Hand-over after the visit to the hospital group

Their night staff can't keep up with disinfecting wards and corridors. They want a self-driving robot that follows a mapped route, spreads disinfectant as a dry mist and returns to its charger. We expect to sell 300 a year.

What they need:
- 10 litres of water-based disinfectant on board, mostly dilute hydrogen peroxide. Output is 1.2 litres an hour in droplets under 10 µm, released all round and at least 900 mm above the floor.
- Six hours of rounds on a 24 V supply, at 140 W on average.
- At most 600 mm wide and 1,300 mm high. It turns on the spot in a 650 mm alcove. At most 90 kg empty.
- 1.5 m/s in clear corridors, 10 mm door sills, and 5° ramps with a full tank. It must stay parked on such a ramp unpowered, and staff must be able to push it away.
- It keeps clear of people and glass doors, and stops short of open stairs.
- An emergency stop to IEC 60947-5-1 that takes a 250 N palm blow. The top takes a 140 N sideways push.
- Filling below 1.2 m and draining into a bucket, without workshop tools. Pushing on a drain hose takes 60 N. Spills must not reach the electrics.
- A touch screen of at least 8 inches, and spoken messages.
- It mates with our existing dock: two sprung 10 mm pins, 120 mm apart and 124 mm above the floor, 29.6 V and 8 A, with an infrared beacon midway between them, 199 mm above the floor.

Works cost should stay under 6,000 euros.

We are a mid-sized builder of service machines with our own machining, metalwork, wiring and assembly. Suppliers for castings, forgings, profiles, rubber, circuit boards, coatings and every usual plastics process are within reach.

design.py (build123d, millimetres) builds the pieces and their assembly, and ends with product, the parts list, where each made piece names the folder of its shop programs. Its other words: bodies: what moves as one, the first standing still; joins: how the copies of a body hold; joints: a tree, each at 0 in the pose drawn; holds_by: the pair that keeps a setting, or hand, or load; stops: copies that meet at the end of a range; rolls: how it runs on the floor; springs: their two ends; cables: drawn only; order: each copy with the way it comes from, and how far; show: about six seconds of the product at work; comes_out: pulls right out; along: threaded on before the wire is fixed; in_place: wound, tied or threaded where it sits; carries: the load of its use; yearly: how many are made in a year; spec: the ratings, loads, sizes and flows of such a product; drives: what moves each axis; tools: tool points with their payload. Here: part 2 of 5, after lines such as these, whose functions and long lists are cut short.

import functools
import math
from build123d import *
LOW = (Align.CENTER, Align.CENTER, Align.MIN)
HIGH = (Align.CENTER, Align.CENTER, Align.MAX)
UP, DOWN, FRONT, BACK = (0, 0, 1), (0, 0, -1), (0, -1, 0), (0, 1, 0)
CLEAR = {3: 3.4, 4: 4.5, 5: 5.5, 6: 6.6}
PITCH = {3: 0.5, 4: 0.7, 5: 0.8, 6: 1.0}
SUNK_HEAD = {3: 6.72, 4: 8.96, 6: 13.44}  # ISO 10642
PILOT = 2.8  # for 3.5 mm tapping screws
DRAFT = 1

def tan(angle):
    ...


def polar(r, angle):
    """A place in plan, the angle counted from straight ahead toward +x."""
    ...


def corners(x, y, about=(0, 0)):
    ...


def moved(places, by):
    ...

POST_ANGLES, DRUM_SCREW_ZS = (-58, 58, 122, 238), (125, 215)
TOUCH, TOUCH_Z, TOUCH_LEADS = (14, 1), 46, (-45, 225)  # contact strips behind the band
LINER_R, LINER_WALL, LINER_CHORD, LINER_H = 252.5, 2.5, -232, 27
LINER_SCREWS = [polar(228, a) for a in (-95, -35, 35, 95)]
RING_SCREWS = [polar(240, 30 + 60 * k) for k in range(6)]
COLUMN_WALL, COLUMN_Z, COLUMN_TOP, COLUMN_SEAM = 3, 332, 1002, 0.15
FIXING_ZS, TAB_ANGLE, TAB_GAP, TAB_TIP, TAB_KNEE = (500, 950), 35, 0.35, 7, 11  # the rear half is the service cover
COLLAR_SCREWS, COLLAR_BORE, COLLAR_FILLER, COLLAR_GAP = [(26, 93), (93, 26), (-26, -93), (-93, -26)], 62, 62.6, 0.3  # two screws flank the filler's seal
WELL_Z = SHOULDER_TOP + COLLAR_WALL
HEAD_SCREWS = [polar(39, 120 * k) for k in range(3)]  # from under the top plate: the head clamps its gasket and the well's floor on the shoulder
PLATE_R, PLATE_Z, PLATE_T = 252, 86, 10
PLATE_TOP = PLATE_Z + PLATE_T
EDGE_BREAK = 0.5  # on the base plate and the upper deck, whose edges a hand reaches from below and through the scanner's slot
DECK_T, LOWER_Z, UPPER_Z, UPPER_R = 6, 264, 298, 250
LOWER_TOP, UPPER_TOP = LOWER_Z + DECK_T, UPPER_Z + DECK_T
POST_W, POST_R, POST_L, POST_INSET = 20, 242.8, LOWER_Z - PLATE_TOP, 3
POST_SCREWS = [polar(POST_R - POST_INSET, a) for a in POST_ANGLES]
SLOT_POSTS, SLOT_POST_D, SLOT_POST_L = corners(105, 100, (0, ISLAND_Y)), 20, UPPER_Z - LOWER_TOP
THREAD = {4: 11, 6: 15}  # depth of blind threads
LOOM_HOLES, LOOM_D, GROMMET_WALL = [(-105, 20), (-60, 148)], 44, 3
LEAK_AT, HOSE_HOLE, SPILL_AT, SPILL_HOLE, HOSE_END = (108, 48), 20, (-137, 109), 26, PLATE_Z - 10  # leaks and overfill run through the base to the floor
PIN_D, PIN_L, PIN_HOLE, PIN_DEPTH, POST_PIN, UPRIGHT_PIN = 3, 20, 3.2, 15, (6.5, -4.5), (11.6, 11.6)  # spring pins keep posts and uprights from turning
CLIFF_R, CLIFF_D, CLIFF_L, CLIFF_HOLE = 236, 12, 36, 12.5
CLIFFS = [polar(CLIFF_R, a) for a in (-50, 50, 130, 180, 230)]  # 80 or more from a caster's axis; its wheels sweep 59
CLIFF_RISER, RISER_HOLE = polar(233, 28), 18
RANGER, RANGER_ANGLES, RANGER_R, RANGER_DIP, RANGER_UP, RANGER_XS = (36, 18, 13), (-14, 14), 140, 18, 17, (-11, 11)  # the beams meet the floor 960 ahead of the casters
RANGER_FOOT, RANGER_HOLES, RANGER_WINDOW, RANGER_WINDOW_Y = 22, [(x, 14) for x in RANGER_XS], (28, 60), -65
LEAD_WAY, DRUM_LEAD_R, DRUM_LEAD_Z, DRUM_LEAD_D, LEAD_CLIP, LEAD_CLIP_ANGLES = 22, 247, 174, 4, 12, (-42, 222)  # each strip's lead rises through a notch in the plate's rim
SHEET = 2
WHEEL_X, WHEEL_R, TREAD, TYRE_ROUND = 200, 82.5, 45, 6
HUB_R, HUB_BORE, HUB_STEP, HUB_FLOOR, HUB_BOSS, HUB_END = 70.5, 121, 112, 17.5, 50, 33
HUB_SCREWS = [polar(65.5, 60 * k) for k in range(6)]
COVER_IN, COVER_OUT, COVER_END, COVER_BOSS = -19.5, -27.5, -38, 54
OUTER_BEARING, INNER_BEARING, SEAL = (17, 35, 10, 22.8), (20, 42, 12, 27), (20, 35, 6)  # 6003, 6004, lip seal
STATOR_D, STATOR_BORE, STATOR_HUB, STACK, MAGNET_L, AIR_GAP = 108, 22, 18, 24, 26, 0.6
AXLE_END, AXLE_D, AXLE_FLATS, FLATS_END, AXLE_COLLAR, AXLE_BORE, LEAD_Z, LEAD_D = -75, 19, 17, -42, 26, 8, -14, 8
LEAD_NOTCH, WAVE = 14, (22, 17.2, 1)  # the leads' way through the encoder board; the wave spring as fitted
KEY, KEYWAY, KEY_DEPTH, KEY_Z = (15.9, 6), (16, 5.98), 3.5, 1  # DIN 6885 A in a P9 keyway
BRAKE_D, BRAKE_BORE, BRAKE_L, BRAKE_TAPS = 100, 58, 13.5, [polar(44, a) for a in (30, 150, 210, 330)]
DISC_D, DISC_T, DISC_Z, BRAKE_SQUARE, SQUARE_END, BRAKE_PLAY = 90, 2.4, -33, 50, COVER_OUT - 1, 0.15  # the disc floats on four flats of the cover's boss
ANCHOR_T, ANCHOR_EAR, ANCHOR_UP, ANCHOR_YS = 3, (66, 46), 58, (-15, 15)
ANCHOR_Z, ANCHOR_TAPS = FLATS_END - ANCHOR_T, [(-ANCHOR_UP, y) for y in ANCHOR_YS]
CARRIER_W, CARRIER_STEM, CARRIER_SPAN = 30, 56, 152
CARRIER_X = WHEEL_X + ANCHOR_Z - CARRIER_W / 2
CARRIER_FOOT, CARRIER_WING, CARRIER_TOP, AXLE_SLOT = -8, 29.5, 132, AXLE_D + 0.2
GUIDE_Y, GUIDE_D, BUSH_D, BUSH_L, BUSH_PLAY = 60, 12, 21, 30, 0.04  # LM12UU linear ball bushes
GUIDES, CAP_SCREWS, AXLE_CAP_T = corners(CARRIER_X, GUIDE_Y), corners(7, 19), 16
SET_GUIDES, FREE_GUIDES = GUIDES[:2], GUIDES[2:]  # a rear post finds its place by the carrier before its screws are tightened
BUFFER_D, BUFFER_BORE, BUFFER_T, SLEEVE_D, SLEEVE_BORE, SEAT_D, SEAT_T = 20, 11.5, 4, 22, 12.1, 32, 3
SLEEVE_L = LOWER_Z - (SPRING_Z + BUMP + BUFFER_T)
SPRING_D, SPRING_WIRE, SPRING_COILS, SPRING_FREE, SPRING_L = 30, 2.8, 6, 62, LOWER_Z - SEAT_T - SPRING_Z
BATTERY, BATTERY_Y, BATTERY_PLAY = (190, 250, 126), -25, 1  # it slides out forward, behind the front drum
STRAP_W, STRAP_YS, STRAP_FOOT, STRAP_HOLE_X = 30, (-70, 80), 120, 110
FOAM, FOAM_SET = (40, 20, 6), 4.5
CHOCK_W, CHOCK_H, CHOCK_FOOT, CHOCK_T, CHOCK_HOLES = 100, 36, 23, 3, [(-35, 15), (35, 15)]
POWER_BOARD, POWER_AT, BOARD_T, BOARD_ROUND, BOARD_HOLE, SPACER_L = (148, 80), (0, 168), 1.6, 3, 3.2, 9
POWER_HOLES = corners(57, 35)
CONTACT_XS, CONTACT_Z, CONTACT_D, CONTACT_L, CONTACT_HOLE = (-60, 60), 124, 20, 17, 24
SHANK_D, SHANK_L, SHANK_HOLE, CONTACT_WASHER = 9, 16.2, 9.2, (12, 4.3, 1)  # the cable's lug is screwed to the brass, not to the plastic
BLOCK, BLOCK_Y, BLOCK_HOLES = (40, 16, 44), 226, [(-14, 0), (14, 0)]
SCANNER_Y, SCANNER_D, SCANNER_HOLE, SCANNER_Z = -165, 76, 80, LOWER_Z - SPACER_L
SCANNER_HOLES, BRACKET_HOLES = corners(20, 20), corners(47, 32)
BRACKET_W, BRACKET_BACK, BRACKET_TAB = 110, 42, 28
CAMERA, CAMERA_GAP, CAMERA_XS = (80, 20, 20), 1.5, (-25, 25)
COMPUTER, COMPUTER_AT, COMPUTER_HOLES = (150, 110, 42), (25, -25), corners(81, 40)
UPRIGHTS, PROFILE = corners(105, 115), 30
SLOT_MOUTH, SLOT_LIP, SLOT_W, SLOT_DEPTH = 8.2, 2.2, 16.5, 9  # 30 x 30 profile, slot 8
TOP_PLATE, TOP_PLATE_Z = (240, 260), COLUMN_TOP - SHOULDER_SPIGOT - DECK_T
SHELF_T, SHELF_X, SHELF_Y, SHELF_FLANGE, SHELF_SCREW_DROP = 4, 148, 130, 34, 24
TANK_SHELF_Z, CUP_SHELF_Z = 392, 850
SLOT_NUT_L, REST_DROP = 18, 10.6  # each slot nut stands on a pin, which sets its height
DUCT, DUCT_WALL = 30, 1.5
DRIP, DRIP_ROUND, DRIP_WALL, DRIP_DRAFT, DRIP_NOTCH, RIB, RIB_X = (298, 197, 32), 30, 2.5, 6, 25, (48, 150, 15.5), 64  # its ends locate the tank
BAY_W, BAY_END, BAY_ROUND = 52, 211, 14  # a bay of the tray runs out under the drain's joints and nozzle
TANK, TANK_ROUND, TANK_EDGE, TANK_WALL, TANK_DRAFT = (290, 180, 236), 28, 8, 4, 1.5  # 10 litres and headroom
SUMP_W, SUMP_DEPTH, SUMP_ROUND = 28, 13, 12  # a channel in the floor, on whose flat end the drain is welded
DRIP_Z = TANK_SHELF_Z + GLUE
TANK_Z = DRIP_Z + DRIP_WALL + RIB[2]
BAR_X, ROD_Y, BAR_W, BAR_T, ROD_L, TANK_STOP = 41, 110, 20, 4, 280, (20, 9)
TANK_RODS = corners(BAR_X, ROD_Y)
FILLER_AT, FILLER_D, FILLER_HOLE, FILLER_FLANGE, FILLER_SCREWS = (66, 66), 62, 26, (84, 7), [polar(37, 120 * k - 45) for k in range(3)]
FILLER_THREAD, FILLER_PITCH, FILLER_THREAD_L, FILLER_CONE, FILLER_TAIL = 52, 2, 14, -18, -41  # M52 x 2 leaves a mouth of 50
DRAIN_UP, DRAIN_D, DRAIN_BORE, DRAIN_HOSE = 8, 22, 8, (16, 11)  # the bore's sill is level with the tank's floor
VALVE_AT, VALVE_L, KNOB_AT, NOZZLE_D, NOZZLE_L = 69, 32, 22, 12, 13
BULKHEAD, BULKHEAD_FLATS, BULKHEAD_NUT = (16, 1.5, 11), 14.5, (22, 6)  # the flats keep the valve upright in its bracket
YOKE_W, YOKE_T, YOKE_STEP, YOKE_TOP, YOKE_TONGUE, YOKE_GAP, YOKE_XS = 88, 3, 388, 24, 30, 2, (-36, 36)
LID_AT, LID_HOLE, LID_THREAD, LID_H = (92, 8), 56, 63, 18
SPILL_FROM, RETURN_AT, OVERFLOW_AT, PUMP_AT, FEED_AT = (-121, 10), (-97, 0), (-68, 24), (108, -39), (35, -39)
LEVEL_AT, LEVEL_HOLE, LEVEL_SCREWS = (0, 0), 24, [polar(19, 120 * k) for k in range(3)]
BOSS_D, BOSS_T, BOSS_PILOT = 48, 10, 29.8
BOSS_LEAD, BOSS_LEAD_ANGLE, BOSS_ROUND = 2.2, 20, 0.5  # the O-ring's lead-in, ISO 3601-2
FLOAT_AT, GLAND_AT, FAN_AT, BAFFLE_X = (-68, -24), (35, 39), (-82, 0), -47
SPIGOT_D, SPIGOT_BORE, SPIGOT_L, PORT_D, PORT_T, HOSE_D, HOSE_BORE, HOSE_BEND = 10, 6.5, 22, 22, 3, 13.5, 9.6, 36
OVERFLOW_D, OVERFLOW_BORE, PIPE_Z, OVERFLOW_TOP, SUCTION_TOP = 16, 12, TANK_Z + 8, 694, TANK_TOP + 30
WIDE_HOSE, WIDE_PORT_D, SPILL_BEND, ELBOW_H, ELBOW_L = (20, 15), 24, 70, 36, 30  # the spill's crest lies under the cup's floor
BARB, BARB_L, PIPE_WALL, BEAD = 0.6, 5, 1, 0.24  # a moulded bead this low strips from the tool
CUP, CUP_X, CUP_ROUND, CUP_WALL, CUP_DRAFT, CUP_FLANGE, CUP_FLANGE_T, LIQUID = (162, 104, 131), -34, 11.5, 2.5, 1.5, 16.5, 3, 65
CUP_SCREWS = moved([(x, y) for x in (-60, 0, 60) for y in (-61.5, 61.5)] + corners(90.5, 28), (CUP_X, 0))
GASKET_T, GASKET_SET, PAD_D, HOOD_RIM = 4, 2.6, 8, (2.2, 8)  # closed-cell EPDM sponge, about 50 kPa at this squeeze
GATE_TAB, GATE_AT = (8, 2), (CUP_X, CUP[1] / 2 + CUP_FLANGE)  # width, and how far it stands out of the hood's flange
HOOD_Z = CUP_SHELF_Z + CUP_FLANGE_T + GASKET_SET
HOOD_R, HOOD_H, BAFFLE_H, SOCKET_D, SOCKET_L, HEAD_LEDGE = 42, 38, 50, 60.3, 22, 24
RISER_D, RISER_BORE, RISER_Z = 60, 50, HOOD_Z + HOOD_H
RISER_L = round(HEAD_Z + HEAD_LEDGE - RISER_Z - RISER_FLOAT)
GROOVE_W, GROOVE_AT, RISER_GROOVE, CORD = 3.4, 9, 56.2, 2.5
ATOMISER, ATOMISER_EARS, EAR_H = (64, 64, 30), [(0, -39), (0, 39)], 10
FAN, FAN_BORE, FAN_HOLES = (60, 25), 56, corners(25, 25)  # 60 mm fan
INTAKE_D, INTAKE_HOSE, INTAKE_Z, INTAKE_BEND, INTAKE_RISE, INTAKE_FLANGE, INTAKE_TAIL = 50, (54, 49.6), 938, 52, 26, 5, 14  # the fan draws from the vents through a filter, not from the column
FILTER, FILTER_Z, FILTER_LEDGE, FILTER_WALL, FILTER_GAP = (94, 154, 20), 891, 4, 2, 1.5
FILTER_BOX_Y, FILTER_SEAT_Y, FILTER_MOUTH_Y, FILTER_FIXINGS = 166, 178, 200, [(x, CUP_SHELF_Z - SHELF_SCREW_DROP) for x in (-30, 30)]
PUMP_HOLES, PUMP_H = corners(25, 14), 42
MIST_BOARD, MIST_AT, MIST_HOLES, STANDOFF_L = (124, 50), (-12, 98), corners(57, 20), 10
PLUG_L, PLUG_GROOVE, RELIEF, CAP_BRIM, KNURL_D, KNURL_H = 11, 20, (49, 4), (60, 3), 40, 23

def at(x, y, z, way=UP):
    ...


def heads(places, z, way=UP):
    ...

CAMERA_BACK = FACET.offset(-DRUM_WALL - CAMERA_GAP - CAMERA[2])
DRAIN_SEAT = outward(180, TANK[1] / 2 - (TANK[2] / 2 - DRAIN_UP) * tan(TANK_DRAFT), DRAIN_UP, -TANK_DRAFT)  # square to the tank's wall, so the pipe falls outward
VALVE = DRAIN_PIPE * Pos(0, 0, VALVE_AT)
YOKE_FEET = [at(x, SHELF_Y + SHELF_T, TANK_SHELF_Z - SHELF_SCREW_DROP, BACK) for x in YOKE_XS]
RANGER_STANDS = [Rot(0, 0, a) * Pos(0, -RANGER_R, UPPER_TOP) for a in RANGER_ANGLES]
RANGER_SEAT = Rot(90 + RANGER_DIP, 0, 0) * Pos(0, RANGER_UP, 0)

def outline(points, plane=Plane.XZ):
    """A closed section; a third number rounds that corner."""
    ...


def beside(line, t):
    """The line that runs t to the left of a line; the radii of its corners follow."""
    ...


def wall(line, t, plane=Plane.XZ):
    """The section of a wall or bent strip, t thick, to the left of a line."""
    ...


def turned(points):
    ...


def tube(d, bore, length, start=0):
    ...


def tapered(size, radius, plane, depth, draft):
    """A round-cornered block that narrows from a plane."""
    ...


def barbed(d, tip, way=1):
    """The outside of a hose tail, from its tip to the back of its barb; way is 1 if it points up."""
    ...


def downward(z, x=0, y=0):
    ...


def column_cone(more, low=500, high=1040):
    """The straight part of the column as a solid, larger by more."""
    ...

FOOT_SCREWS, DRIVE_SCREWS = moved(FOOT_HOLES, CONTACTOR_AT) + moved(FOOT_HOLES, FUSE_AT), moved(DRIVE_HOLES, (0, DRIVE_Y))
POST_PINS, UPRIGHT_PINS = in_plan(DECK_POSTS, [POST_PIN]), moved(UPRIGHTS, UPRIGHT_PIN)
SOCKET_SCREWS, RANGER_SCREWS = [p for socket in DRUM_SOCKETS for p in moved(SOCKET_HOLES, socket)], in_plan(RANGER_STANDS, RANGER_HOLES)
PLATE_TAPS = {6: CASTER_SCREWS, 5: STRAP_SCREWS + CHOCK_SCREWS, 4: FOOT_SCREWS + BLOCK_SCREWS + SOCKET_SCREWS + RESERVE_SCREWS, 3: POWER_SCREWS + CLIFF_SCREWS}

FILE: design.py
PLATE_DRILLS = {CLEAR[6]: FREE_GUIDES, PIN_HOLE: POST_PINS, CLIFF_HOLE: CLIFFS}
LOWER_TAPS, LOWER_DRILLS = {4: LINER_SCREWS + DRIVE_SCREWS, 3: moved(BRACKET_HOLES, (0, SCANNER_Y))}, {CLEAR[6]: FREE_GUIDES}
UPPER_TAPS, UPPER_DRILLS = {4: RING_SCREWS + moved(COMPUTER_HOLES, COMPUTER_AT) + RANGER_SCREWS}, {PIN_HOLE: UPRIGHT_PINS}
TOP_TAPS, TOP_DRILLS = {4: COLLAR_SCREWS + moved(FILLER_SCREWS, FILLER_AT)}, {CLEAR[4]: HEAD_SCREWS}


def plate(plan, t, taps, drills, sunk_above=(), sunk_below=(), broken=False):
    """A flat plate on z = 0 with its tapped and plain holes and its seats for M6 countersunk screws."""
    with BuildPart() as part:
        extrude(plan, t)
        for d, places in drills.items():
            with Locations(*places):
                Hole(d / 2)
        if broken:
            chamfer(part.faces().filter_by(Plane.XY).edges(), EDGE_BREAK)
        for size, places in taps.items():
            with Locations(*places):
                Hole(size / 2)
        with Locations(*[at(x, y, t) for x, y in sunk_above], *[at(x, y, 0, DOWN) for x, y in sunk_below]):
            CounterSinkHole(CLEAR[6] / 2, SUNK_HEAD[6] / 2, t, 90)
    return part.part


def make_base_plate():
    with BuildSketch() as well:
        with Locations((WHEEL_X - 3, 0)):
            Rectangle(TREAD + 15, 2 * WHEEL_R + 7)
        with Locations((WHEEL_X - 20.5, 0)):
            Rectangle(115, CARRIER_STEM + 6)
        with Locations((WHEEL_X + ANCHOR_Z - 5, 0)):
            Rectangle(TREAD, BRAKE_D + 6, align=(Align.MIN, Align.CENTER))
        with Locations((CARRIER_X - 20, 0)):
            Rectangle(40, 20)  # the motor's cable rises here
        fillet(well.vertices(), 4)
    with BuildSketch() as plan:
        Circle(PLATE_R)
        with Locations(*[polar(PLATE_R, a) for a in TOUCH_LEADS]):
            Circle(LEAD_WAY / 2, mode=Mode.SUBTRACT)
        fillet([v for v in plan.vertices() if v.X < 0], 3)
        add([well.sketch, well.sketch.rotate(Axis.Z, 180)], mode=Mode.SUBTRACT)
        for place, d in ((LEAK_AT, HOSE_D), (SPILL_AT, WIDE_HOSE[0])):
            with Locations(place):
                Circle(d / 2 + 1, mode=Mode.SUBTRACT)
        with Locations(CLIFF_RISER):
            Circle(RISER_HOLE / 2, mode=Mode.SUBTRACT)
    return plate(plan.sketch, PLATE_T, PLATE_TAPS, PLATE_DRILLS, sunk_below=SET_GUIDES + POST_SCREWS, broken=True)


def deck_plan(r, scanner):
    with BuildSketch() as plan:
        Circle(r)
        with Locations(*LOOM_HOLES):
            Circle(LOOM_D / 2, mode=Mode.SUBTRACT)
        for place, d in ((LEAK_AT, HOSE_HOLE), (SPILL_AT, SPILL_HOLE)):
            with Locations(place):
                Circle(d / 2, mode=Mode.SUBTRACT)
        if scanner:
            split(bisect_by=Plane.XZ.offset(-LINER_CHORD), keep=Keep.BOTTOM)
            with Locations((0, SCANNER_Y)):
                Circle(SCANNER_HOLE / 2, mode=Mode.SUBTRACT)
    return plan.sketch


def make_lower_deck():
    return plate(deck_plan(PLATE_R, True), DECK_T, LOWER_TAPS, LOWER_DRILLS, SET_GUIDES + POST_SCREWS, SLOT_POSTS)


def make_upper_deck():
    """The floor rangers look down through its two windows and out of the scanner's slot."""
    with BuildSketch() as plan:
        add(deck_plan(UPPER_R, False))
        with Locations(*[stand * Pos(0, RANGER_WINDOW_Y, -UPPER_TOP) for stand in RANGER_STANDS]):
            RectangleRounded(*RANGER_WINDOW, 4, mode=Mode.SUBTRACT)
    return plate(plan.sketch, DECK_T, UPPER_TAPS, UPPER_DRILLS, SLOT_POSTS, UPRIGHTS, broken=True)


def make_ranger_bracket():
    with BuildPart() as bracket:
        top = (RANGER_SEAT * Pos(0, RANGER[1] / 2, 0)).position
        extrude(wall([(top.Y, top.Z), (0, 0, 2 * SHEET), (RANGER_FOOT, 0)], SHEET, Plane.YZ), RANGER[0] / 2, both=True)
        with Locations(*RANGER_HOLES):
            Hole(CLEAR[4] / 2)
        with Locations(*[RANGER_SEAT * Pos(x, 0, 0) for x in RANGER_XS]):
            Hole(CLEAR[3] / 2, 2 * SHEET)
    return bracket.part


def make_top_plate():
    with BuildSketch() as plan:
        RectangleRounded(*TOP_PLATE, 6)
        Circle(RISER_D / 2 + 3, mode=Mode.SUBTRACT)
        with Locations(FILLER_AT):
            Circle(COLLAR_FILLER / 2, mode=Mode.SUBTRACT)
    return plate(plan.sketch, DECK_T, TOP_TAPS, TOP_DRILLS, UPRIGHTS)


def tap_drill(size):
    """Diameter and depth of the hole that is drilled for a blind thread."""
    return size - PITCH[size], THREAD[size] + round(4 * PITCH[size])


def blind_thread(size):
    d, depth = tap_drill(size)
    return turned([(0, 0), (size / 2, 0), (size / 2, -THREAD[size]), (d / 2, -THREAD[size]), (d / 2, -depth), (0, -depth - 0.3 * d)])


def pin_hole(place):
    """For a spring pin in the lower end of a post."""
    with BuildPart() as hole:
        with Locations(place):
            add(turned([(0, 0), (PIN_D / 2, 0), (PIN_D / 2, PIN_DEPTH), (0, PIN_DEPTH + 0.3 * PIN_D)]))
    return hole.part


def end_threads(length, y=0):
    with BuildPart() as holes:
        with Locations(at(0, y, 0, DOWN), at(0, y, length)):
            add(blind_thread(6))
    return holes.part


def make_deck_post():
    with BuildPart() as post:
        Box(POST_W, POST_W, POST_L, align=LOW)
        add([end_threads(POST_L, POST_INSET), pin_hole(POST_PIN)], mode=Mode.SUBTRACT)
        with Locations(*[at(0, -POST_W / 2, z - PLATE_TOP, FRONT) for z in DRUM_SCREW_ZS]):
            add(blind_thread(4), mode=Mode.SUBTRACT)
    return post.part


def make_guide_post():
    with BuildPart() as post:
        Cylinder(GUIDE_D / 2, POST_L, align=LOW)
        chamfer(post.edges().filter_by(GeomType.CIRCLE), 0.5)
        add(end_threads(POST_L), mode=Mode.SUBTRACT)
    return post.part


def make_slot_post():
    with BuildPart() as post:
        Cylinder(SLOT_POST_D / 2, SLOT_POST_L, align=LOW)
        chamfer(post.edges().filter_by(GeomType.CIRCLE), 0.5)
        Hole(3)
    return post.part


def make_spring_sleeve():
    """Seat and guide of a spring; its lower end is the wheel's bump stop."""
    with BuildPart() as sleeve:
        Cylinder(SLEEVE_D / 2, SLEEVE_L, align=HIGH)
        chamfer(sleeve.edges().sort_by(Axis.Z)[0], 0.5)
        Cylinder(SEAT_D / 2, SEAT_T, align=HIGH)
        Hole(SLEEVE_BORE / 2)
    return sleeve.part


def make_buffer():
    return tube(BUFFER_D, BUFFER_BORE, BUFFER_T)


def make_wheel_spring():
    return tube(SPRING_D, SPRING_D - 2 * SPRING_WIRE, SPRING_L)


def make_wheel_carrier():
    with BuildPart() as carrier:
        with BuildSketch(Plane.YZ):
            with Locations((0, CARRIER_TOP)):
                Rectangle(CARRIER_SPAN, CARRIER_TOP - CARRIER_WING, align=(Align.CENTER, Align.MAX))
                Rectangle(CARRIER_STEM, CARRIER_TOP - CARRIER_FOOT, align=(Align.CENTER, Align.MAX))
            Rectangle(AXLE_SLOT, AXLE_FLATS, mode=Mode.SUBTRACT)
        extrude(amount=CARRIER_W / 2, both=True)
        with Locations((0, -GUIDE_Y), (0, GUIDE_Y)):
            Hole(BUSH_D / 2)  # both bushes of a post lie in one reamed bore
        chamfer(carrier.edges().filter_by(GeomType.CIRCLE), 0.5)
        with Locations(*[at(x, y, CARRIER_FOOT, DOWN) for x, y in CAP_SCREWS]):
            add(blind_thread(6), mode=Mode.SUBTRACT)
        with Locations(*[at(0, y, ANCHOR_UP, (1, 0, 0)) for y in ANCHOR_YS]):
            Hole(CLEAR[4] / 2)
    return carrier.part


def make_axle_cap():
    """Bridges the axle's flat and stands clear of the carrier, so that all of its screws' pull clamps the axle."""
    with BuildPart() as cap:
        with BuildSketch():
            Rectangle(CARRIER_W, CARRIER_STEM)
            with Locations(*CAP_SCREWS):
                Circle(CLEAR[6] / 2, mode=Mode.SUBTRACT)
        extrude(amount=AXLE_CAP_T)
    return cap.part


def make_battery_stop():
    """One behind the battery and one in front; with two screws out, the battery slides free."""
    with BuildPart() as stop:
        extrude(wall([(0, CHOCK_H), (0, 0, 2 * CHOCK_T), (CHOCK_FOOT, 0)], CHOCK_T, Plane.YZ), CHOCK_W / 2, both=True)
        with Locations(*CHOCK_HOLES):
            Hole(CLEAR[5] / 2)
    return stop.part


def make_battery_strap():
    """Guides the battery and keeps it down."""
    with BuildPart() as strap:
        y, top = BATTERY[0] / 2 + BATTERY_PLAY, BATTERY[2] + BATTERY_PLAY
        line = [(-STRAP_FOOT, 0), (-y, 0, 2 * SHEET), (-y, top, SHEET), (y, top, SHEET), (y, 0, 2 * SHEET), (STRAP_FOOT, 0)]
        extrude(wall(line, SHEET, Plane.YZ), STRAP_W / 2, both=True)
        with Locations((0, -STRAP_HOLE_X), (0, STRAP_HOLE_X)):
            Hole(CLEAR[5] / 2)
    return strap.part


def make_sensor_bracket():
    """Carries the scanner on top and the depth camera on its slanted tab."""
    with BuildPart() as bracket:
        seat, slope = CAMERA_BACK.origin - Vector(0, SCANNER_Y, SCANNER_Z), CAMERA_BACK.y_dir
        knee = seat - slope * (seat.Z / slope.Z)
        tip = knee - slope * BRACKET_TAB
        extrude(wall([(BRACKET_BACK, 0), (knee.Y, 0, 2 * SHEET), (tip.Y, tip.Z)], SHEET, Plane.YZ), BRACKET_W / 2, both=True)
        with Locations(*SCANNER_HOLES, *BRACKET_HOLES, *[at(x, seat.Y, seat.Z, CAMERA_BACK.z_dir) for x in CAMERA_XS]):
            Hole(CLEAR[3] / 2, 4)
        Hole(7, 4)
    return bracket.part


def make_contact_block():
    with BuildPart() as block:
        Box(*BLOCK, align=LOW)
        with Locations(*BLOCK_HOLES):
            Hole(CLEAR[4] / 2)
        with Locations(at(0, 0, CONTACT_Z - PLATE_TOP, BACK)):
            Hole(SHANK_HOLE / 2)
    return block.part


def make_charge_contact():
    with BuildPart() as contact:
        Cylinder(CONTACT_D / 2, CONTACT_L, align=LOW)
        chamfer(contact.edges().sort_by(Axis.Z)[-1], 1)
        Cylinder(SHANK_D / 2, SHANK_L, align=HIGH)
        with Locations(at(0, 0, -SHANK_L, DOWN)):
            add(blind_thread(4), mode=Mode.SUBTRACT)
    return contact.part


def circuit_board(size, holes):
    with BuildPart() as board:
        with BuildSketch():
            RectangleRounded(*size, BOARD_ROUND)
            with Locations(*holes):
                Circle(BOARD_HOLE / 2, mode=Mode.SUBTRACT)
        extrude(amount=BOARD_T)
    return board.part


def make_power_board():
    return circuit_board(POWER_BOARD, POWER_HOLES)


def make_mist_board():
    return circuit_board(MIST_BOARD, MIST_HOLES)


# ---------------------------------------------------------------- Hub wheel

SEAT_FIT, STATOR_FIT, LEAD_IN, RING_ROOM = -0.02, 0.04, 1.8, 0.5  # g6 bearing seats, on which the standing inner rings slide; s6 stator seat
OUTER_SEAT, INNER_SEAT = OUTER_BEARING[1] - 0.02, INNER_BEARING[1] - 0.02  # N7: the outer rings turn under the load
AXLE_STEPS = [(AXLE_D, AXLE_END), (INNER_BEARING[0] + SEAT_FIT, FLATS_END + LEAD_IN), (AXLE_COLLAR, COVER_IN), (STATOR_BORE + STATOR_FIT, -STATOR_HUB / 2), (OUTER_BEARING[0] + SEAT_FIT, HUB_FLOOR - WAVE[2])]
AXLE_TIP = HUB_FLOOR + OUTER_BEARING[2]
AXLE_BORE_END = LEAD_Z + 3


def make_axle():
    with BuildPart() as axle:
        for (d, start), end in zip(AXLE_STEPS, [z for _, z in AXLE_STEPS[1:]] + [AXLE_TIP]):
            with Locations((0, 0, start)):
                Cylinder(d / 2, end - start, align=LOW)
        with Locations((0, 0, FLATS_END)):  # leads the bearing and the seal's lip on
            Cone(AXLE_D / 2, AXLE_STEPS[1][0] / 2, LEAD_IN, align=LOW)
        rims = axle.edges().filter_by(GeomType.CIRCLE)
        chamfer([e for e in rims if (round(2 * e.radius), round(e.center().Z, 1)) in ((AXLE_D, AXLE_END), (STATOR_BORE, HUB_FLOOR - WAVE[2]), (OUTER_BEARING[0], AXLE_TIP))], 0.5)
        add(turned([(0, AXLE_END), (AXLE_BORE / 2, AXLE_END), (AXLE_BORE / 2, AXLE_BORE_END), (0, AXLE_BORE_END + 2.4)]), mode=Mode.SUBTRACT)
        with Locations(*[(s * (AXLE_FLATS / 2 + 2), 0, FLATS_END) for s in (-1, 1)]):
            Box(4, AXLE_D, 40, align=HIGH, mode=Mode.SUBTRACT)
        with BuildSketch(Plane.YZ.offset(STATOR_BORE / 2 - KEY_DEPTH)):
            with Locations((0, KEY_Z)):
                SlotOverall(*KEYWAY, rotation=90)
        extrude(amount=KEY[1], mode=Mode.SUBTRACT)
        with BuildSketch(Plane.YZ):
            with Locations((0, LEAD_Z)):
                Circle(LEAD_D / 2)
        extrude(amount=-AXLE_COLLAR, mode=Mode.SUBTRACT)
    return axle.part


HUB_INSIDE = [(HUB_BORE / 2 + 0.5, -TREAD / 2), (HUB_BORE / 2, -TREAD / 2 + 0.5), (HUB_BORE / 2, MAGNET_L / 2), (HUB_STEP / 2, MAGNET_L / 2), (HUB_STEP / 2, HUB_FLOOR),
              (OUTER_SEAT / 2 + 0.5, HUB_FLOOR), (OUTER_SEAT / 2, HUB_FLOOR + 0.5), (OUTER_SEAT / 2, AXLE_TIP), (14, AXLE_TIP), (14, AXLE_TIP + RING_ROOM)]
HUB_OUTSIDE = [(HUB_BOSS / 2 - 2, HUB_END), (HUB_BOSS / 2, HUB_END - 2), (HUB_BOSS / 2, TREAD / 2), (HUB_R - 1, TREAD / 2), (HUB_R, TREAD / 2 - 1), (HUB_R, -TREAD / 2)]


def make_hub_shell():
    with BuildPart() as shell:
        add(turned(HUB_INSIDE + [(0, AXLE_TIP + RING_ROOM), (0, HUB_END)] + HUB_OUTSIDE))
        with Locations(*[at(x, y, -TREAD / 2, DOWN) for x, y in HUB_SCREWS]):
            add(blind_thread(4), mode=Mode.SUBTRACT)
    return shell.part


COVER_BORE = [(INNER_SEAT / 2 + 0.5, COVER_IN), (INNER_SEAT / 2, COVER_IN - 0.5), (INNER_SEAT / 2, COVER_IN - INNER_BEARING[2]),
              (SEAL[1] / 2, COVER_IN - INNER_BEARING[2]), (SEAL[1] / 2, COVER_END + 0.5), (SEAL[1] / 2 + 0.5, COVER_END)]
COVER_SPIGOT = [(HUB_BORE / 2 - 0.525, COVER_IN), (HUB_BORE / 2 - 0.025, COVER_IN - 0.5), (HUB_BORE / 2 - 0.025, -TREAD / 2), (HUB_R, -TREAD / 2), (HUB_R, COVER_OUT + 0.5)]
COVER_OUTSIDE = [(COVER_BOSS / 2 - 1, COVER_END), (COVER_BOSS / 2, COVER_END + 1), (COVER_BOSS / 2, COVER_OUT), (HUB_R - 0.5, COVER_OUT)]


def make_hub_cover():
    with BuildPart() as cover:
        add(turned(COVER_BORE + COVER_OUTSIDE + COVER_SPIGOT[::-1]))
        with Locations(*HUB_SCREWS):
            Hole(CLEAR[4] / 2)
        with BuildSketch(Plane.XY.offset(SQUARE_END)):
            Circle(COVER_BOSS)
            Rectangle(BRAKE_SQUARE, BRAKE_SQUARE, mode=Mode.SUBTRACT)
        extrude(amount=COVER_END - SQUARE_END, mode=Mode.SUBTRACT)
    return cover.part


def make_brake_plate():
    """Centres the brake on the axle, against the end of its flats; the ear takes the torque into the carrier."""
    with BuildPart() as anchor:
        with BuildSketch(Plane.XY.offset(ANCHOR_Z)):
            Circle(BRAKE_D / 2)
            RectangleRounded(*ANCHOR_EAR, 6, align=(Align.MAX, Align.CENTER))
        extrude(amount=ANCHOR_T)
        with BuildSketch(Plane.XY.offset(ANCHOR_Z)):
            Circle((AXLE_D + BRAKE_PLAY) / 2)
            Rectangle(AXLE_FLATS + BRAKE_PLAY, BRAKE_D, mode=Mode.INTERSECT)
        extrude(amount=ANCHOR_T, mode=Mode.SUBTRACT)
        with Locations(*BRAKE_TAPS):
            Hole(CLEAR[4] / 2)
        with Locations(*ANCHOR_TAPS):
            Hole(2)
    return anchor.part


def make_tyre():
    r = HUB_R + 0.05
    return turned([(r, -TREAD / 2), (WHEEL_R, -TREAD / 2, TYRE_ROUND), (WHEEL_R, TREAD / 2, TYRE_ROUND), (r, TREAD / 2)])


# ---------------------------------------------------------------- Column frame and mist system


def profile_section():
    with BuildSketch() as section:
        RectangleRounded(PROFILE, PROFILE, 2)
        face, core, lip = PROFILE / 2, PROFILE / 2 - SLOT_DEPTH, PROFILE / 2 - SLOT_LIP
        half = [(face + 1, SLOT_MOUTH / 2), (lip, SLOT_MOUTH / 2), (lip, SLOT_W / 2), (SLOT_W / 2 + 1.6, SLOT_W / 2), (core, core - 1.6)]
        with PolarLocations(0, 4):
            Polygon(*half, *[(x, -y) for x, y in half[::-1]], align=None, mode=Mode.SUBTRACT)
        Circle(2.5, mode=Mode.SUBTRACT)
    return section.sketch


UPRIGHT_L = TOP_PLATE_Z - UPPER_TOP
SHELF_RESTS = [z - SHELF_SCREW_DROP - REST_DROP - UPPER_TOP for z in (TANK_SHELF_Z, CUP_SHELF_Z)]
BRACKET_RESTS = [z - REST_DROP - UPPER_TOP for z in FIXING_ZS]


def make_upright():
    with BuildPart() as upright:
        extrude(profile_section(), UPRIGHT_L)
        add([end_threads(UPRIGHT_L), pin_hole(UPRIGHT_PIN)], mode=Mode.SUBTRACT)
        with Locations(*[at(0, 0, z, FRONT) for z in SHELF_RESTS], *[at(0, 0, z, (1, 0, 0)) for z in BRACKET_RESTS]):
            Hole(PIN_D / 2)
    return upright.part


def shelf():
    """A cross-shaped panel under z = 0 whose two flanges are screwed to the faces of the uprights."""
    with BuildPart() as part:
        y = SHELF_Y + SHELF_T
        line = [(-y, -SHELF_FLANGE), (-y, 0, 2 * SHELF_T), (y, 0, 2 * SHELF_T), (y, -SHELF_FLANGE)]
        extrude(wall(line[::-1], SHELF_T, Plane.YZ), SHELF_X, both=True)
        with BuildSketch(Plane.XY.offset(-3 * SHELF_T)):
            with Locations(*corners(UPRIGHTS[3][0] + 33, UPRIGHTS[3][1] + 33)):
                RectangleRounded(100, 100, 3)
        extrude(amount=4 * SHELF_T, mode=Mode.SUBTRACT)
        with Locations(*corners(UPRIGHTS[3][0] + PROFILE / 2 + 20, SHELF_Y)):
            Box(40, 20, 2 * SHELF_FLANGE + 2, mode=Mode.SUBTRACT)
        with Locations(*[at(x, 0, -SHELF_SCREW_DROP, FRONT) for x, _ in UPRIGHTS[:2]]):
            Hole(CLEAR[6] / 2)
    return part.part


TANK_SHELF_TAPS = {4: TANK_RODS}
CUP_SHELF_TAPS = {4: CUP_SCREWS + moved(PUMP_HOLES, PUMP_AT)}
STANDOFF_D = 4.2


def make_tank_shelf():
    with BuildPart() as part:
        add(shelf())
        with Locations(LEAK_AT):
            Hole(PORT_D / 2 + 2)
        with Locations(*TANK_RODS):
            Hole(2)
        with Locations(*[Pos(0, 0, -TANK_SHELF_Z) * foot for foot in YOKE_FEET]):
            Hole(2.5, SHELF_T + 1)
    return part.part

def make_drain_bracket():
    """Straddles the tray's bay on two legs, and holds the valve in a tongue that hangs into it."""
    with BuildPart() as yoke:
        face, seat = SHELF_Y + SHELF_T, VALVE * Pos(0, 0, -YOKE_T)
        knee, top = ((seat * Pos(0, up, 0)).position for up in (YOKE_STEP - seat.position.Z, YOKE_TOP))
        line = [(top.Y, top.Z), (knee.Y, knee.Z, YOKE_T), (face, knee.Z, 2 * YOKE_T), (face, TANK_SHELF_Z - SHELF_FLANGE)]
        extrude(wall(line, YOKE_T, Plane.YZ), YOKE_W / 2, both=True)
        with BuildSketch(seat) as arch:
            over = DRIP_Z + DRIP[2] + YOKE_GAP - seat.position.Z
            with Locations((0, over)):
                Rectangle(BAY_W + 2 * YOKE_GAP, YOKE_W, align=(Align.CENTER, Align.MAX))
            Rectangle(YOKE_TONGUE, YOKE_TONGUE, mode=Mode.SUBTRACT)
            fillet(arch.vertices(), YOKE_T)
        extrude(amount=YOKE_W, both=True, mode=Mode.SUBTRACT)
        with BuildSketch(seat):
            Circle(BULKHEAD[0] / 2 + 0.15)
            Rectangle(BULKHEAD_FLATS + 0.3, YOKE_TONGUE, mode=Mode.INTERSECT)
        extrude(amount=YOKE_T, mode=Mode.SUBTRACT)
        with Locations(*YOKE_FEET):
            Hole(CLEAR[5] / 2, YOKE_T + 1)
    return yoke.part


def make_cup_shelf():
    with BuildPart() as part:
        add(shelf())
        with BuildSketch():
            with Locations((CUP_X, 0)):
                RectangleRounded(CUP[0] + 2 * CUP_WALL + 1, CUP[1] + 2 * CUP_WALL + 1, CUP_ROUND + CUP_WALL + 0.5)
            with Locations(FILLER_AT):
                Circle(FILLER_HOLE / 2)
            with Locations(PUMP_AT):
                Circle(PORT_D / 2)
            with Locations(*CUP_SHELF_TAPS[4]):
                Circle(2)
            with Locations(*moved(MIST_HOLES, MIST_AT)):
                Circle(STANDOFF_D / 2)
        extrude(amount=-SHELF_T, mode=Mode.SUBTRACT)
        with Locations(*[Pos(0, 0, -CUP_SHELF_Z) * foot for foot in FILTER_FEET]):
            Hole(2, SHELF_T + 1)
    return part.part


def drip_room(inset, past=0):
    """The drip tray as a solid, smaller by inset, with its bay and the two ribs that the tank stands on."""
    with BuildPart() as room:
        grow = past * tan(DRIP_DRAFT) - inset
        with BuildSketch(Plane.XY.offset(DRIP[2] + past)) as plan:
            RectangleRounded(DRIP[0] + 2 * grow, DRIP[1] + 2 * grow, DRIP_ROUND + grow)
            RectangleRounded(BAY_W + 2 * grow, BAY_END + grow, BAY_ROUND + grow, align=(Align.CENTER, Align.MIN))
            fillet(plan.vertices().sort_by_distance((0, DRIP[1] / 2, 0))[:2], 6 - grow)
        extrude(amount=inset - DRIP[2] - past, taper=DRIP_DRAFT)
        fillet(room.faces().sort_by(Axis.Z)[0].edges(), 6 - inset)
        for x in (-RIB_X, RIB_X):
            grow = inset * tan(35)
            add(tapered((RIB[0] + 2 * grow, RIB[1] + 2 * grow), 14 + grow, Plane(origin=(x, 0, inset)), RIB[2], 20), mode=Mode.SUBTRACT)
        ribs = [e for e in room.edges() if abs(e.center().X) < RIB_X + RIB[0] / 2 + 3 and abs(e.center().Y) < RIB[1] / 2 + 3]
        foot, crest = ([e for e in ribs if abs(e.center().Z - inset - z) < 0.01] for z in (0, RIB[2]))
        fillet(crest, 2 + inset)
        fillet([e for e in room.edges() if any(e.center() == f.center() for f in foot)], 4.5 - inset)
    return room.part


def make_drip_tray():
    with BuildPart() as tray:
        add(drip_room(0))
        add(drip_room(DRIP_WALL, 1), mode=Mode.SUBTRACT)
        with Locations(LEAK_AT):
            Hole(SPIGOT_D / 2 + 0.1)
        with Locations(at(0, BAY_END, TANK_Z + DRAIN_UP - DRIP_Z, BACK)):  # the hose to the bucket lies in this notch
            Hole(DRIP_NOTCH / 2, 10)
    return tray.part


def tank_section(inset):
    """All that lies above the tank's floor and its sump, seen along y."""
    half = [(SUMP_W / 2, -SUMP_DEPTH, SUMP_ROUND), (SUMP_W / 2 + SUMP_DEPTH, 0, SUMP_ROUND), (TANK[0], 0)]
    floor = beside([(-x, *rest) for x, *rest in half[::-1]] + half, inset)
    return outline(floor + [(TANK[0], 2 * TANK[2]), (-TANK[0], 2 * TANK[2])])


def tank_body(inset):
    with BuildPart() as body:
        size, half = (TANK[0] - 2 * inset, TANK[1] - 2 * inset), TANK[2] / 2
        add(tapered(size, TANK_ROUND - inset, Plane.XY.offset(half), half - inset, TANK_DRAFT))
        add(tapered(size, TANK_ROUND - inset, downward(half), half + 2 * SUMP_DEPTH, TANK_DRAFT))
        extrude(tank_section(inset), TANK[1], both=True, mode=Mode.INTERSECT)
        foot = [e for e in body.edges() if e.center().Z < TANK_EDGE and e.center().length > TANK[1] / 4]
        fillet(foot + list(body.faces().sort_by(Axis.Z)[-1].edges()), TANK_EDGE - inset)
    return body.part


PIPES = {"overflow": (OVERFLOW_D, OVERFLOW_BORE, OVERFLOW_TOP - PIPE_Z), "suction": (SPIGOT_D, 7, SUCTION_TOP - PIPE_Z)}
TANK_HOLES = [(place, d + 0.2) for place, d in ((FILLER_AT, OVERFLOW_D), (SPILL_FROM, OVERFLOW_D), (OVERFLOW_AT, OVERFLOW_D + 2 * PIPE_WALL), (PUMP_AT, SPIGOT_D + 2 * PIPE_WALL),
                                                (RETURN_AT, SPIGOT_D), (LEVEL_AT, BOSS_PILOT), (LID_AT, LID_HOLE))]


def make_tank():
    with BuildPart() as tank:
        add(tank_body(0))
        add(tank_body(TANK_WALL), mode=Mode.SUBTRACT)
        for place, d in TANK_HOLES:
            with Locations((*place, TANK[2])):
                Hole(d / 2, 2 * TANK_WALL)
        with Locations(DRAIN_SEAT):
            Hole(NOZZLE_D / 2 + 0.1, 2 * TANK_WALL)
    return tank.part


PORT_TIP = PORT_T + SPIGOT_L


def port_line(tip, d, flange, pilot):
    """A port from its tip to the pilot that stands in the wall."""
    return [*tip, (d / 2, PORT_T), (flange / 2, PORT_T), (flange / 2, 0), (d / 2, 0), (d / 2, -pilot)]


def bored(line, bore):
    return turned([(bore / 2, line[0][1]), *line, (bore / 2, line[-1][1])])


PORT_LINE = port_line([(SPIGOT_D / 2 - 1, PORT_TIP), (SPIGOT_D / 2, PORT_TIP - 2)], SPIGOT_D, PORT_D, TANK_WALL - 1)
WIDE_PORT_LINE = port_line(barbed(OVERFLOW_D, PORT_TIP), OVERFLOW_D, WIDE_PORT_D, TANK_WALL - 1)
TRAY_PORT_LINE = port_line(barbed(SPIGOT_D, PORT_TIP), SPIGOT_D, PORT_D, DRIP_WALL - 0.5)
DRAIN_LINE = port_line(barbed(NOZZLE_D, PORT_TIP), NOZZLE_D, DRAIN_D, TANK_WALL - 1)


def make_tank_port():
    """A plain stub for the return valve's push-fit socket."""
    return bored(PORT_LINE, SPIGOT_BORE)


def make_wide_port():
    """Takes the filler's hose."""
    return bored(WIDE_PORT_LINE, OVERFLOW_BORE)


def make_tray_port():
    return bored(TRAY_PORT_LINE, SPIGOT_BORE)


def make_drain_pipe():
    """A stub that is spin welded to the sump's end; a hose keeps the valve's loads off the weld."""
    return bored(DRAIN_LINE, DRAIN_BORE)


BOSS_LINE = [(BOSS_PILOT / 2, -TANK_WALL + 1), (BOSS_PILOT / 2, 0), (BOSS_D / 2, 0), (BOSS_D / 2, BOSS_T)]
BOSS_MOUTH = [(LEVEL_HOLE / 2 + BOSS_LEAD * tan(BOSS_LEAD_ANGLE), BOSS_T, BOSS_ROUND), (LEVEL_HOLE / 2, BOSS_T - BOSS_LEAD, BOSS_ROUND)]


def make_sensor_boss():
    with BuildPart() as boss:
        add(turned([(LEVEL_HOLE / 2, BOSS_LINE[0][1]), *BOSS_LINE, *BOSS_MOUTH]))
        with Locations(*LEVEL_SCREWS):
            Hole(PILOT / 2)
    return boss.part


FLANGE_Z, MOUTH_R = TOP_PLATE_Z - WELL_Z, FILLER_THREAD / 2 - 0.55 * FILLER_PITCH
NECK_OUTSIDE = [(FILLER_D / 2 - 0.5, 0), (FILLER_D / 2, -0.5), (FILLER_D / 2, FLANGE_Z), (FILLER_FLANGE[0] / 2, FLANGE_Z), (FILLER_FLANGE[0] / 2, FLANGE_Z - FILLER_FLANGE[1])]
NECK_TAIL = [*barbed(OVERFLOW_D, FILLER_TAIL - SPIGOT_L, -1), (OVERFLOW_D / 2, FILLER_TAIL), (FILLER_THREAD / 2, FLANGE_Z - FILLER_FLANGE[1])]
NECK_CONE = [(MOUTH_R, FILLER_CONE), (OVERFLOW_BORE / 2, FILLER_CONE - MOUTH_R + OVERFLOW_BORE / 2)]


def make_filler_neck():
    """Hangs under the top plate, its mouth flush with the floor of the collar's well."""
    with BuildPart() as neck:
        mouth = [(FILLER_THREAD / 2 + 0.5, 0), (FILLER_THREAD / 2, -0.5), (FILLER_THREAD / 2, -FILLER_THREAD_L), (MOUTH_R, -FILLER_THREAD_L)]
        add(turned(mouth + NECK_CONE + [(OVERFLOW_BORE / 2, FILLER_TAIL - SPIGOT_L)] + NECK_TAIL + NECK_OUTSIDE[::-1]))
        with Locations(*FILLER_SCREWS):
            Hole(CLEAR[4] / 2)
    return neck.part


def dip_pipe(d, bore, length):
    """A tube whose upper end is turned down to a hose tail."""
    return bored([*barbed(d, length), (d / 2, length - SPIGOT_L), (d / 2 + PIPE_WALL, length - SPIGOT_L), (d / 2 + PIPE_WALL, 0)], bore)


def make_overflow_pipe():
    return dip_pipe(*PIPES["overflow"])


def make_suction_pipe():
    return dip_pipe(*PIPES["suction"])


def make_filler_cap():
    """A screw cap with a knurled grip; the tank breathes through its spill hose."""
    with BuildPart() as cap:
        Cylinder(KNURL_D / 2, KNURL_H, align=LOW)
        Cylinder(FILLER_THREAD / 2, PLUG_L, align=HIGH)
        ends = cap.edges().filter_by(GeomType.CIRCLE).sort_by(Axis.Z)
        chamfer([ends[0], ends[-1]], 1.5)
        Cylinder(CAP_BRIM[0] / 2, CAP_BRIM[1], align=LOW)
        add(tube(CAP_BRIM[0], *RELIEF, -RELIEF[1]), mode=Mode.SUBTRACT)
    return cap.part


def make_tank_bar():
    """Two rods draw it down on the tank's shoulders."""
    with BuildPart() as bar:
        with BuildSketch():
            SlotCenterToCenter(2 * ROD_Y, BAR_W, rotation=90)
            with Locations((0, -ROD_Y), (0, ROD_Y)):
                Circle(CLEAR[4] / 2, mode=Mode.SUBTRACT)
        extrude(amount=BAR_T)
    return bar.part


def cup_room(more, past=0):
    with BuildPart() as room:
        grow = more + past * tan(CUP_DRAFT)
        add(tapered((CUP[0] + 2 * grow, CUP[1] + 2 * grow), CUP_ROUND + grow, downward(CUP[2] + past, CUP_X), CUP[2] + past - CUP_WALL + more, CUP_DRAFT))
        fillet(room.faces().sort_by(Axis.Z)[0].edges(), 2 + more)
    return room.part


def cup_flange():
    with BuildSketch() as plan:
        with Locations((CUP_X, 0)):
            RectangleRounded(CUP[0] + 2 * CUP_FLANGE, CUP[1] + 2 * CUP_FLANGE, CUP_ROUND + CUP_FLANGE)
        with Locations(*CUP_SCREWS):
            Circle(CLEAR[4] / 2, mode=Mode.SUBTRACT)
    return plan.sketch


def spigot(way, d=SPIGOT_D):
    """A beaded hose spigot that stands on z = 0 and points up (1) or down (-1)."""
    r, tip = d / 2, SPIGOT_L
    line = [(0, 0), (r + 0.15, 0), (r, tip - BARB_L - 1), (r + BEAD, tip - BARB_L + 1), (r + BEAD, tip - 3), (r - 0.5, tip), (0, tip)]
    return turned([(u, way * z) for u, z in line])


def make_atomising_cup():
    with BuildPart() as cup:
        add(cup_room(CUP_WALL))
        extrude(cup_flange().translate((0, 0, CUP[2])), -CUP_FLANGE_T)
        add(cup_room(0, 1), mode=Mode.SUBTRACT)
        r, top = OVERFLOW_D / 2 - 0.1, CUP_WALL + LIQUID
        with Locations(OVERFLOW_AT):  # the standpipe sets the depth of liquid over the discs
            add(spigot(-1, OVERFLOW_D))
            add(turned([(0, CUP_WALL), (r, CUP_WALL), (r - 0.7, top), (0, top)]))
            add(turned([(0, -SPIGOT_L), (r - 1.9, -SPIGOT_L), (r - 2.8, top), (0, top)]), mode=Mode.SUBTRACT)
        with Locations(RETURN_AT):
            add(spigot(-1))
            add(turned([(0, -SPIGOT_L), (SPIGOT_BORE / 2 - 0.25, -SPIGOT_L), (SPIGOT_BORE / 2, CUP_WALL), (0, CUP_WALL)]), mode=Mode.SUBTRACT)
        with Locations(*[(x, y, CUP_WALL) for x, y in ATOMISER_EARS]):
            Cone(3.5, 3.3, EAR_H, align=LOW)
            Cone(PILOT / 2 - 0.1, PILOT / 2, EAR_H, align=LOW, mode=Mode.SUBTRACT)
        with Locations(FLOAT_AT):
            Hole(4.1, 5)
    return cup.part


def make_hood_gasket():
    with BuildPart() as gasket:
        with BuildSketch():
            add(cup_flange())
            with Locations((CUP_X, 0)):
                RectangleRounded(CUP[0] + 1, CUP[1] + 1, CUP_ROUND, mode=Mode.SUBTRACT)
            with Locations(*CUP_SCREWS):
                Circle(PAD_D / 2 + 0.25, mode=Mode.SUBTRACT)
        extrude(amount=GASKET_T)
    return gasket.part


def make_hood():
    with BuildPart() as hood:
        rim, size = Plane(origin=(CUP_X, 0, CUP_WALL)), [side + 2 * CUP_FLANGE for side in CUP[:2]]  # the rim keeps the flange flat between its screws
        add(tapered(size, CUP_ROUND + CUP_FLANGE, rim, HOOD_RIM[1], DRAFT))
        add(tapered([side - 2 * HOOD_RIM[0] for side in size], CUP_ROUND + CUP_FLANGE - HOOD_RIM[0], rim, HOOD_RIM[1], -DRAFT), mode=Mode.SUBTRACT)
        extrude(cup_flange(), CUP_WALL)
        with BuildSketch():  # takes the gate, so that its stub stays clear of the gasket
            with Locations(GATE_AT):
                RectangleRounded(GATE_TAB[0], 2 * GATE_TAB[1], 1)
        extrude(amount=CUP_WALL)
        socket, top = SOCKET_D / 2, HOOD_H + SOCKET_L
        add(turned([(0, CUP_WALL), (HOOD_R, CUP_WALL), (socket + 2.6, HOOD_H), (socket + 2.2, top), (0, top)]))
        add(turned([(0, 0), (HOOD_R - 2, 0), (socket + 0.6, HOOD_H - CUP_WALL), (RISER_BORE / 2, HOOD_H - CUP_WALL), (RISER_BORE / 2, HOOD_H),
                    (socket - 0.05, HOOD_H), (socket + 0.15, top - 1), (socket + 0.7, top), (0, top)]), mode=Mode.SUBTRACT)
        with BuildSketch(downward(0, BAFFLE_X)):  # turns the fan's air down onto the liquid
            RectangleRounded(2.2, CUP[1] - 8, 1)
        extrude(amount=BAFFLE_H, taper=0.5)
        with Locations(*CUP_SCREWS):  # the pads limit the gasket's squeeze
            add(tube(PAD_D, CLEAR[4], GASKET_SET, -GASKET_SET))
        with Locations(*moved(FAN_HOLES, FAN_AT)):
            Cone(3.3, 3.5, 9, align=HIGH)
            add(turned([(0, CUP_WALL), (PILOT / 2, CUP_WALL), (PILOT / 2 - 0.1, -7), (0, -7)]), mode=Mode.SUBTRACT)
        with Locations((*FEED_AT, CUP_WALL)):
            add(spigot(1))
            add(turned([(0, -CUP_WALL), (SPIGOT_BORE / 2, -CUP_WALL), (SPIGOT_BORE / 2 - 0.25, SPIGOT_L), (0, SPIGOT_L)]), mode=Mode.SUBTRACT)
        with Locations(FAN_AT):
            Hole(FAN_BORE / 2, 3)
        with Locations(GLAND_AT):
            Hole(6.1, 3)
    return hood.part


def make_riser():
    with BuildPart() as riser:
        add(tube(RISER_D, RISER_BORE, RISER_L))
        chamfer([e for e in riser.edges().filter_by(GeomType.CIRCLE) if e.radius > RISER_BORE / 2 + 1], 1)
        for z in (GROOVE_AT, RISER_L - GROOVE_AT):
            add(tube(RISER_D + 2, RISER_GROOVE, GROOVE_W, z - GROOVE_W / 2), mode=Mode.SUBTRACT)
    return riser.part


FAN_TOP = HOOD_Z + CUP_WALL + FAN[1]
FILTER_FEET = [at(x, SHELF_Y + SHELF_T, z, BACK) for x, z in FILTER_FIXINGS]
FOOT_L, FOOT_PILOT = FILTER_BOX_Y - SHELF_Y - SHELF_T, 12


def filter_room(more):
    """The pad's seat and the shallow room behind it, larger by more."""
    with BuildPart() as room:
        mouth = Plane(origin=(0, FILTER_MOUTH_Y, FILTER_Z), x_dir=(1, 0, 0), z_dir=FRONT)
        for grow, floor in ((more, FILTER_SEAT_Y), (more - FILTER_LEDGE, FILTER_BOX_Y + FILTER_WALL)):
            add(tapered([size + 2 * grow for size in FILTER[:2]], 8 + grow, mouth, FILTER_MOUTH_Y - floor + more, DRAFT))
    return room.part


@functools.cache
def filter_pins():
    """The bore of the hose tail, and the hollows of the two feet."""
    with BuildPart() as pins:
        with Locations(at(0, FILTER_BOX_Y - INTAKE_TAIL, INTAKE_Z, BACK)):
            Cone(INTAKE_D / 2 - FILTER_WALL, INTAKE_D / 2 - FILTER_WALL + 0.3, INTAKE_TAIL + FILTER_WALL, align=LOW)
        with Locations(*FILTER_FEET):
            add(turned([(0, FOOT_PILOT), (2, FOOT_PILOT), (2.4, FOOT_L + FILTER_WALL), (0, FOOT_L + FILTER_WALL)]))
    return pins.part


def make_filter_box():
    """Screwed to the cup shelf; its mouth follows the cover behind the vents."""
    with BuildPart() as box:
        add(filter_room(FILTER_WALL))
        add(column_cone(-COLUMN_WALL - FILTER_GAP), mode=Mode.INTERSECT)
        with Locations(at(0, FILTER_BOX_Y, INTAKE_Z, FRONT)):
            Cone(INTAKE_D / 2 + 0.25, INTAKE_D / 2, INTAKE_TAIL, align=LOW)
        with Locations(*FILTER_FEET):
            Cone(3.6, 4.2, FOOT_L, align=LOW)
            Cone(PILOT / 2, PILOT / 2 - 0.15, FOOT_PILOT, align=LOW, mode=Mode.SUBTRACT)
        add([filter_room(0), filter_pins()], mode=Mode.SUBTRACT)
    return box.part


# ---------------------------------------------------------------- Bought parts

# Screws that go into metal take medium threadlocker; those that clamp ABS or PC have a dry nylon patch instead.
FASTENERS = {
    "Caster screw": "ISO7380 M6x12", "Post screw": "ISO10642 M6x20", "Deck screw": "ISO10642 M6x16", "Cap screw": "ISO4762 M6x30",
    "Hub screw": "ISO7380 M4x12", "Battery screw": "ISO4762 M5x10", "Foot screw": "ISO4762 M4x12", "Block screw": "ISO4762 M4x50",
    "Contact screw": "ISO4762 M4x10", "Spacer screw": "ISO4762 M3x16", "Small screw": "ISO7045 M3x6", "Trim screw": "ISO7380 M4x8",
    "Drum screw": "ISO10642 M4x12", "Shelf screw": "ISO7380 M6x12", "Bracket screw": "ISO7380 M6x10", "Collar screw": "ISO7380 M4x20",
    "Cover screw": "ISO10642 M3x8", "Short tapping screw": "TAPPING 3.5x9.5", "Long tapping screw": "TAPPING 3.5x13", "Fan screw": "TAPPING 3.5x38",
    "Guide screw": "ISO7380 M6x16", "Brake screw": "ISO7380 M4x8", "Anchor screw": "ISO4762 M4x35", "Drain screw": "ISO4762 M5x10",
    "Head screw": "TAPPING 3.5x38",
}
HEADS = {"ISO4762": {3: (5.5, 3, 2.5), 4: (7, 4, 3), 5: (8.5, 5, 4), 6: (10, 6, 5)}, "ISO7380": {4: (7.6, 2.2, 2.5), 6: (10.5, 3.3, 4)},
         "ISO10642": {3: (SUNK_HEAD[3], 1.86, 2), 4: (SUNK_HEAD[4], 2.48, 2.5), 6: (SUNK_HEAD[6], 3.72, 4)}, "ISO7045": {3: (5.6, 2.4, 2)}, "TAPPING": {3.5: (6.6, 2.9, 2.5)}}


@functools.cache
def make_screw(name):
    standard, size = FASTENERS[name].split()
    d, length = map(float, size.lstrip("M").split("x"))
    across, high, key = HEADS[standard][d]
    tip = [(0, -length), (0.35, -length), (d / 2, 0.8 * d - length)] if standard == "TAPPING" else [(0, -length), (0.4 * d, -length), (d / 2, 0.1 * d - length)]
    if standard == "ISO10642":
        head, top = [(d / 2, -high), (across / 2, 0)], 0
    elif standard == "ISO4762":
        head, top = [(d / 2, 0), (across / 2, 0), (across / 2, 0.9 * high), (0.45 * across, high)], high
    else:
        head, top = [(d / 2, 0), (across / 2, 0), (across / 2, 0.25 * high), (0.41 * across, 0.65 * high), (0.26 * across, high)], high
    with BuildPart() as screw:
        add(turned(tip + head + [(0, top)]))
        with BuildSketch(Plane.XY.offset(top)):
            RegularPolygon(key / 2, 6, major_radius=False)
        extrude(amount=-0.55 * high, mode=Mode.SUBTRACT)
    return screw.part


def make_nut(d, flats, high):
    with BuildPart() as nut:
        with BuildSketch():
            RegularPolygon(flats / 2, 6, major_radius=False)
            Circle(d / 2, mode=Mode.SUBTRACT)
        extrude(amount=high)
    return nut.part


def make_o_ring(bore):
    with BuildPart() as ring:
        Torus((bore + CORD) / 2, CORD / 2)
    return ring.part


def make_tank_rod():
    with BuildPart() as rod:
        Cylinder(2, ROD_L, align=HIGH)
    return rod.part


def make_spring_pin():
    """Its slit is left out."""
    return tube(PIN_D + 0.06, 1.8, PIN_L)


def make_tank_stop():
    r, high = TANK_STOP[0] / 2, TANK_STOP[1]
    return turned([(0, 0), (r, 0), (0.84 * r, -high), (0, -high)])


def make_battery_pad():
    with BuildPart() as pad:
        Box(*FOAM, align=HIGH)
    return pad.part


def make_grommet(hole, t=DECK_T):
    r, bore, lip = hole / 2, hole / 2 - GROMMET_WALL, hole / 2 + 2
    return turned([(bore, -2), (r, -2), (r + 1, 0), (r, 0), (r, t), (lip, t), (lip, t + 2), (bore, t + 2)])


DUCT_Z = TANK_SHELF_Z - SHELF_FLANGE


def make_cable_duct():
    """Its lid and the slots in its sides are left out."""
    with BuildPart() as duct:
        with BuildSketch():
            Rectangle(DUCT, DUCT)
            Rectangle(DUCT - 2 * DUCT_WALL, DUCT - 2 * DUCT_WALL, mode=Mode.SUBTRACT)
        extrude(amount=CUP_SHELF_Z - DUCT_Z)
    return duct.part


def make_bearing_ring(bearing, inner):
    bore, outside, width, land = bearing
    return tube(land, bore, width) if inner else tube(outside, land + 0.5, width)


def make_key():
    with BuildPart() as key:
        with BuildSketch(Plane.YZ):
            SlotOverall(*KEY, rotation=90)
        extrude(amount=KEY[1])
    return key.part


def make_stator():
    """27 wound teeth on a keyed hub."""
    with BuildPart() as stator:
        r, hub, coil = STATOR_D / 2, STATOR_HUB / 2, STACK / 2 + 3.5
        add(turned([(STATOR_BORE / 2, -hub), (20, -hub), (20, -3), (33, -3), (33, -STACK / 2), (37, -STACK / 2), (38, -coil), (r - 4, -coil), (r - 3, -STACK / 2), (r, -STACK / 2),
                    (r, STACK / 2), (r - 3, STACK / 2), (r - 4, coil), (38, coil), (37, STACK / 2), (33, STACK / 2), (33, 3), (20, 3), (20, hub), (STATOR_BORE / 2, hub)]))
        with PolarLocations(46.5, 27):
            Box(18, 1.8, 2 * coil, mode=Mode.SUBTRACT)
        with Locations((STATOR_BORE / 2 - 0.2, 0)):
            Box(6, KEY[1] + 0.05, STATOR_HUB, mode=Mode.SUBTRACT)
    return stator.part


def make_magnet_ring():
    """30 magnets in a steel sleeve."""
    with BuildPart() as ring:
        add(tube(HUB_BORE - 0.06, STATOR_D + 2 * AIR_GAP, MAGNET_L, -MAGNET_L / 2))
        with PolarLocations(STATOR_D / 2 + AIR_GAP, 30):
            Box(6, 1.2, MAGNET_L, mode=Mode.SUBTRACT)
    return ring.part


def make_encoder_board():
    """A notch over the axle's cable hole lets the phase leads out to the windings."""
    with BuildPart() as board:
        add(turned([(17, -STATOR_HUB / 2), (20, -STATOR_HUB / 2), (20, -14.9), (32, -14.9), (32, -16.5), (17, -16.5)]))
        Box(STATOR_D, LEAD_NOTCH, TREAD, align=(Align.MAX, Align.CENTER, Align.MAX), mode=Mode.SUBTRACT)
    return board.part


def make_encoder_ring():
    return tube(64, 48, 2, COVER_IN)


def make_brake():
    """Coil, springs, armature and counter plate are drawn as one."""
    with BuildPart() as brake:
        add(tube(BRAKE_D, BRAKE_BORE, BRAKE_L, FLATS_END))
        add(tube(DISC_D + 2, BRAKE_BORE - 2, DISC_T + 0.1, DISC_Z - 0.05), mode=Mode.SUBTRACT)
        with Locations(*heads(BRAKE_TAPS, FLATS_END, DOWN)):
            Hole(2, 7)
    return brake.part


def make_brake_disc():
    with BuildPart() as disc:
        with BuildSketch(Plane.XY.offset(DISC_Z)):
            Circle(DISC_D / 2)
        extrude(amount=DISC_T)
        with BuildSketch(Plane.XY.offset(DISC_Z)):
            Circle(COVER_BOSS / 2 + BRAKE_PLAY)
            Rectangle(BRAKE_SQUARE + BRAKE_PLAY, BRAKE_SQUARE + BRAKE_PLAY, mode=Mode.INTERSECT)
        extrude(amount=DISC_T, mode=Mode.SUBTRACT)
    return disc.part
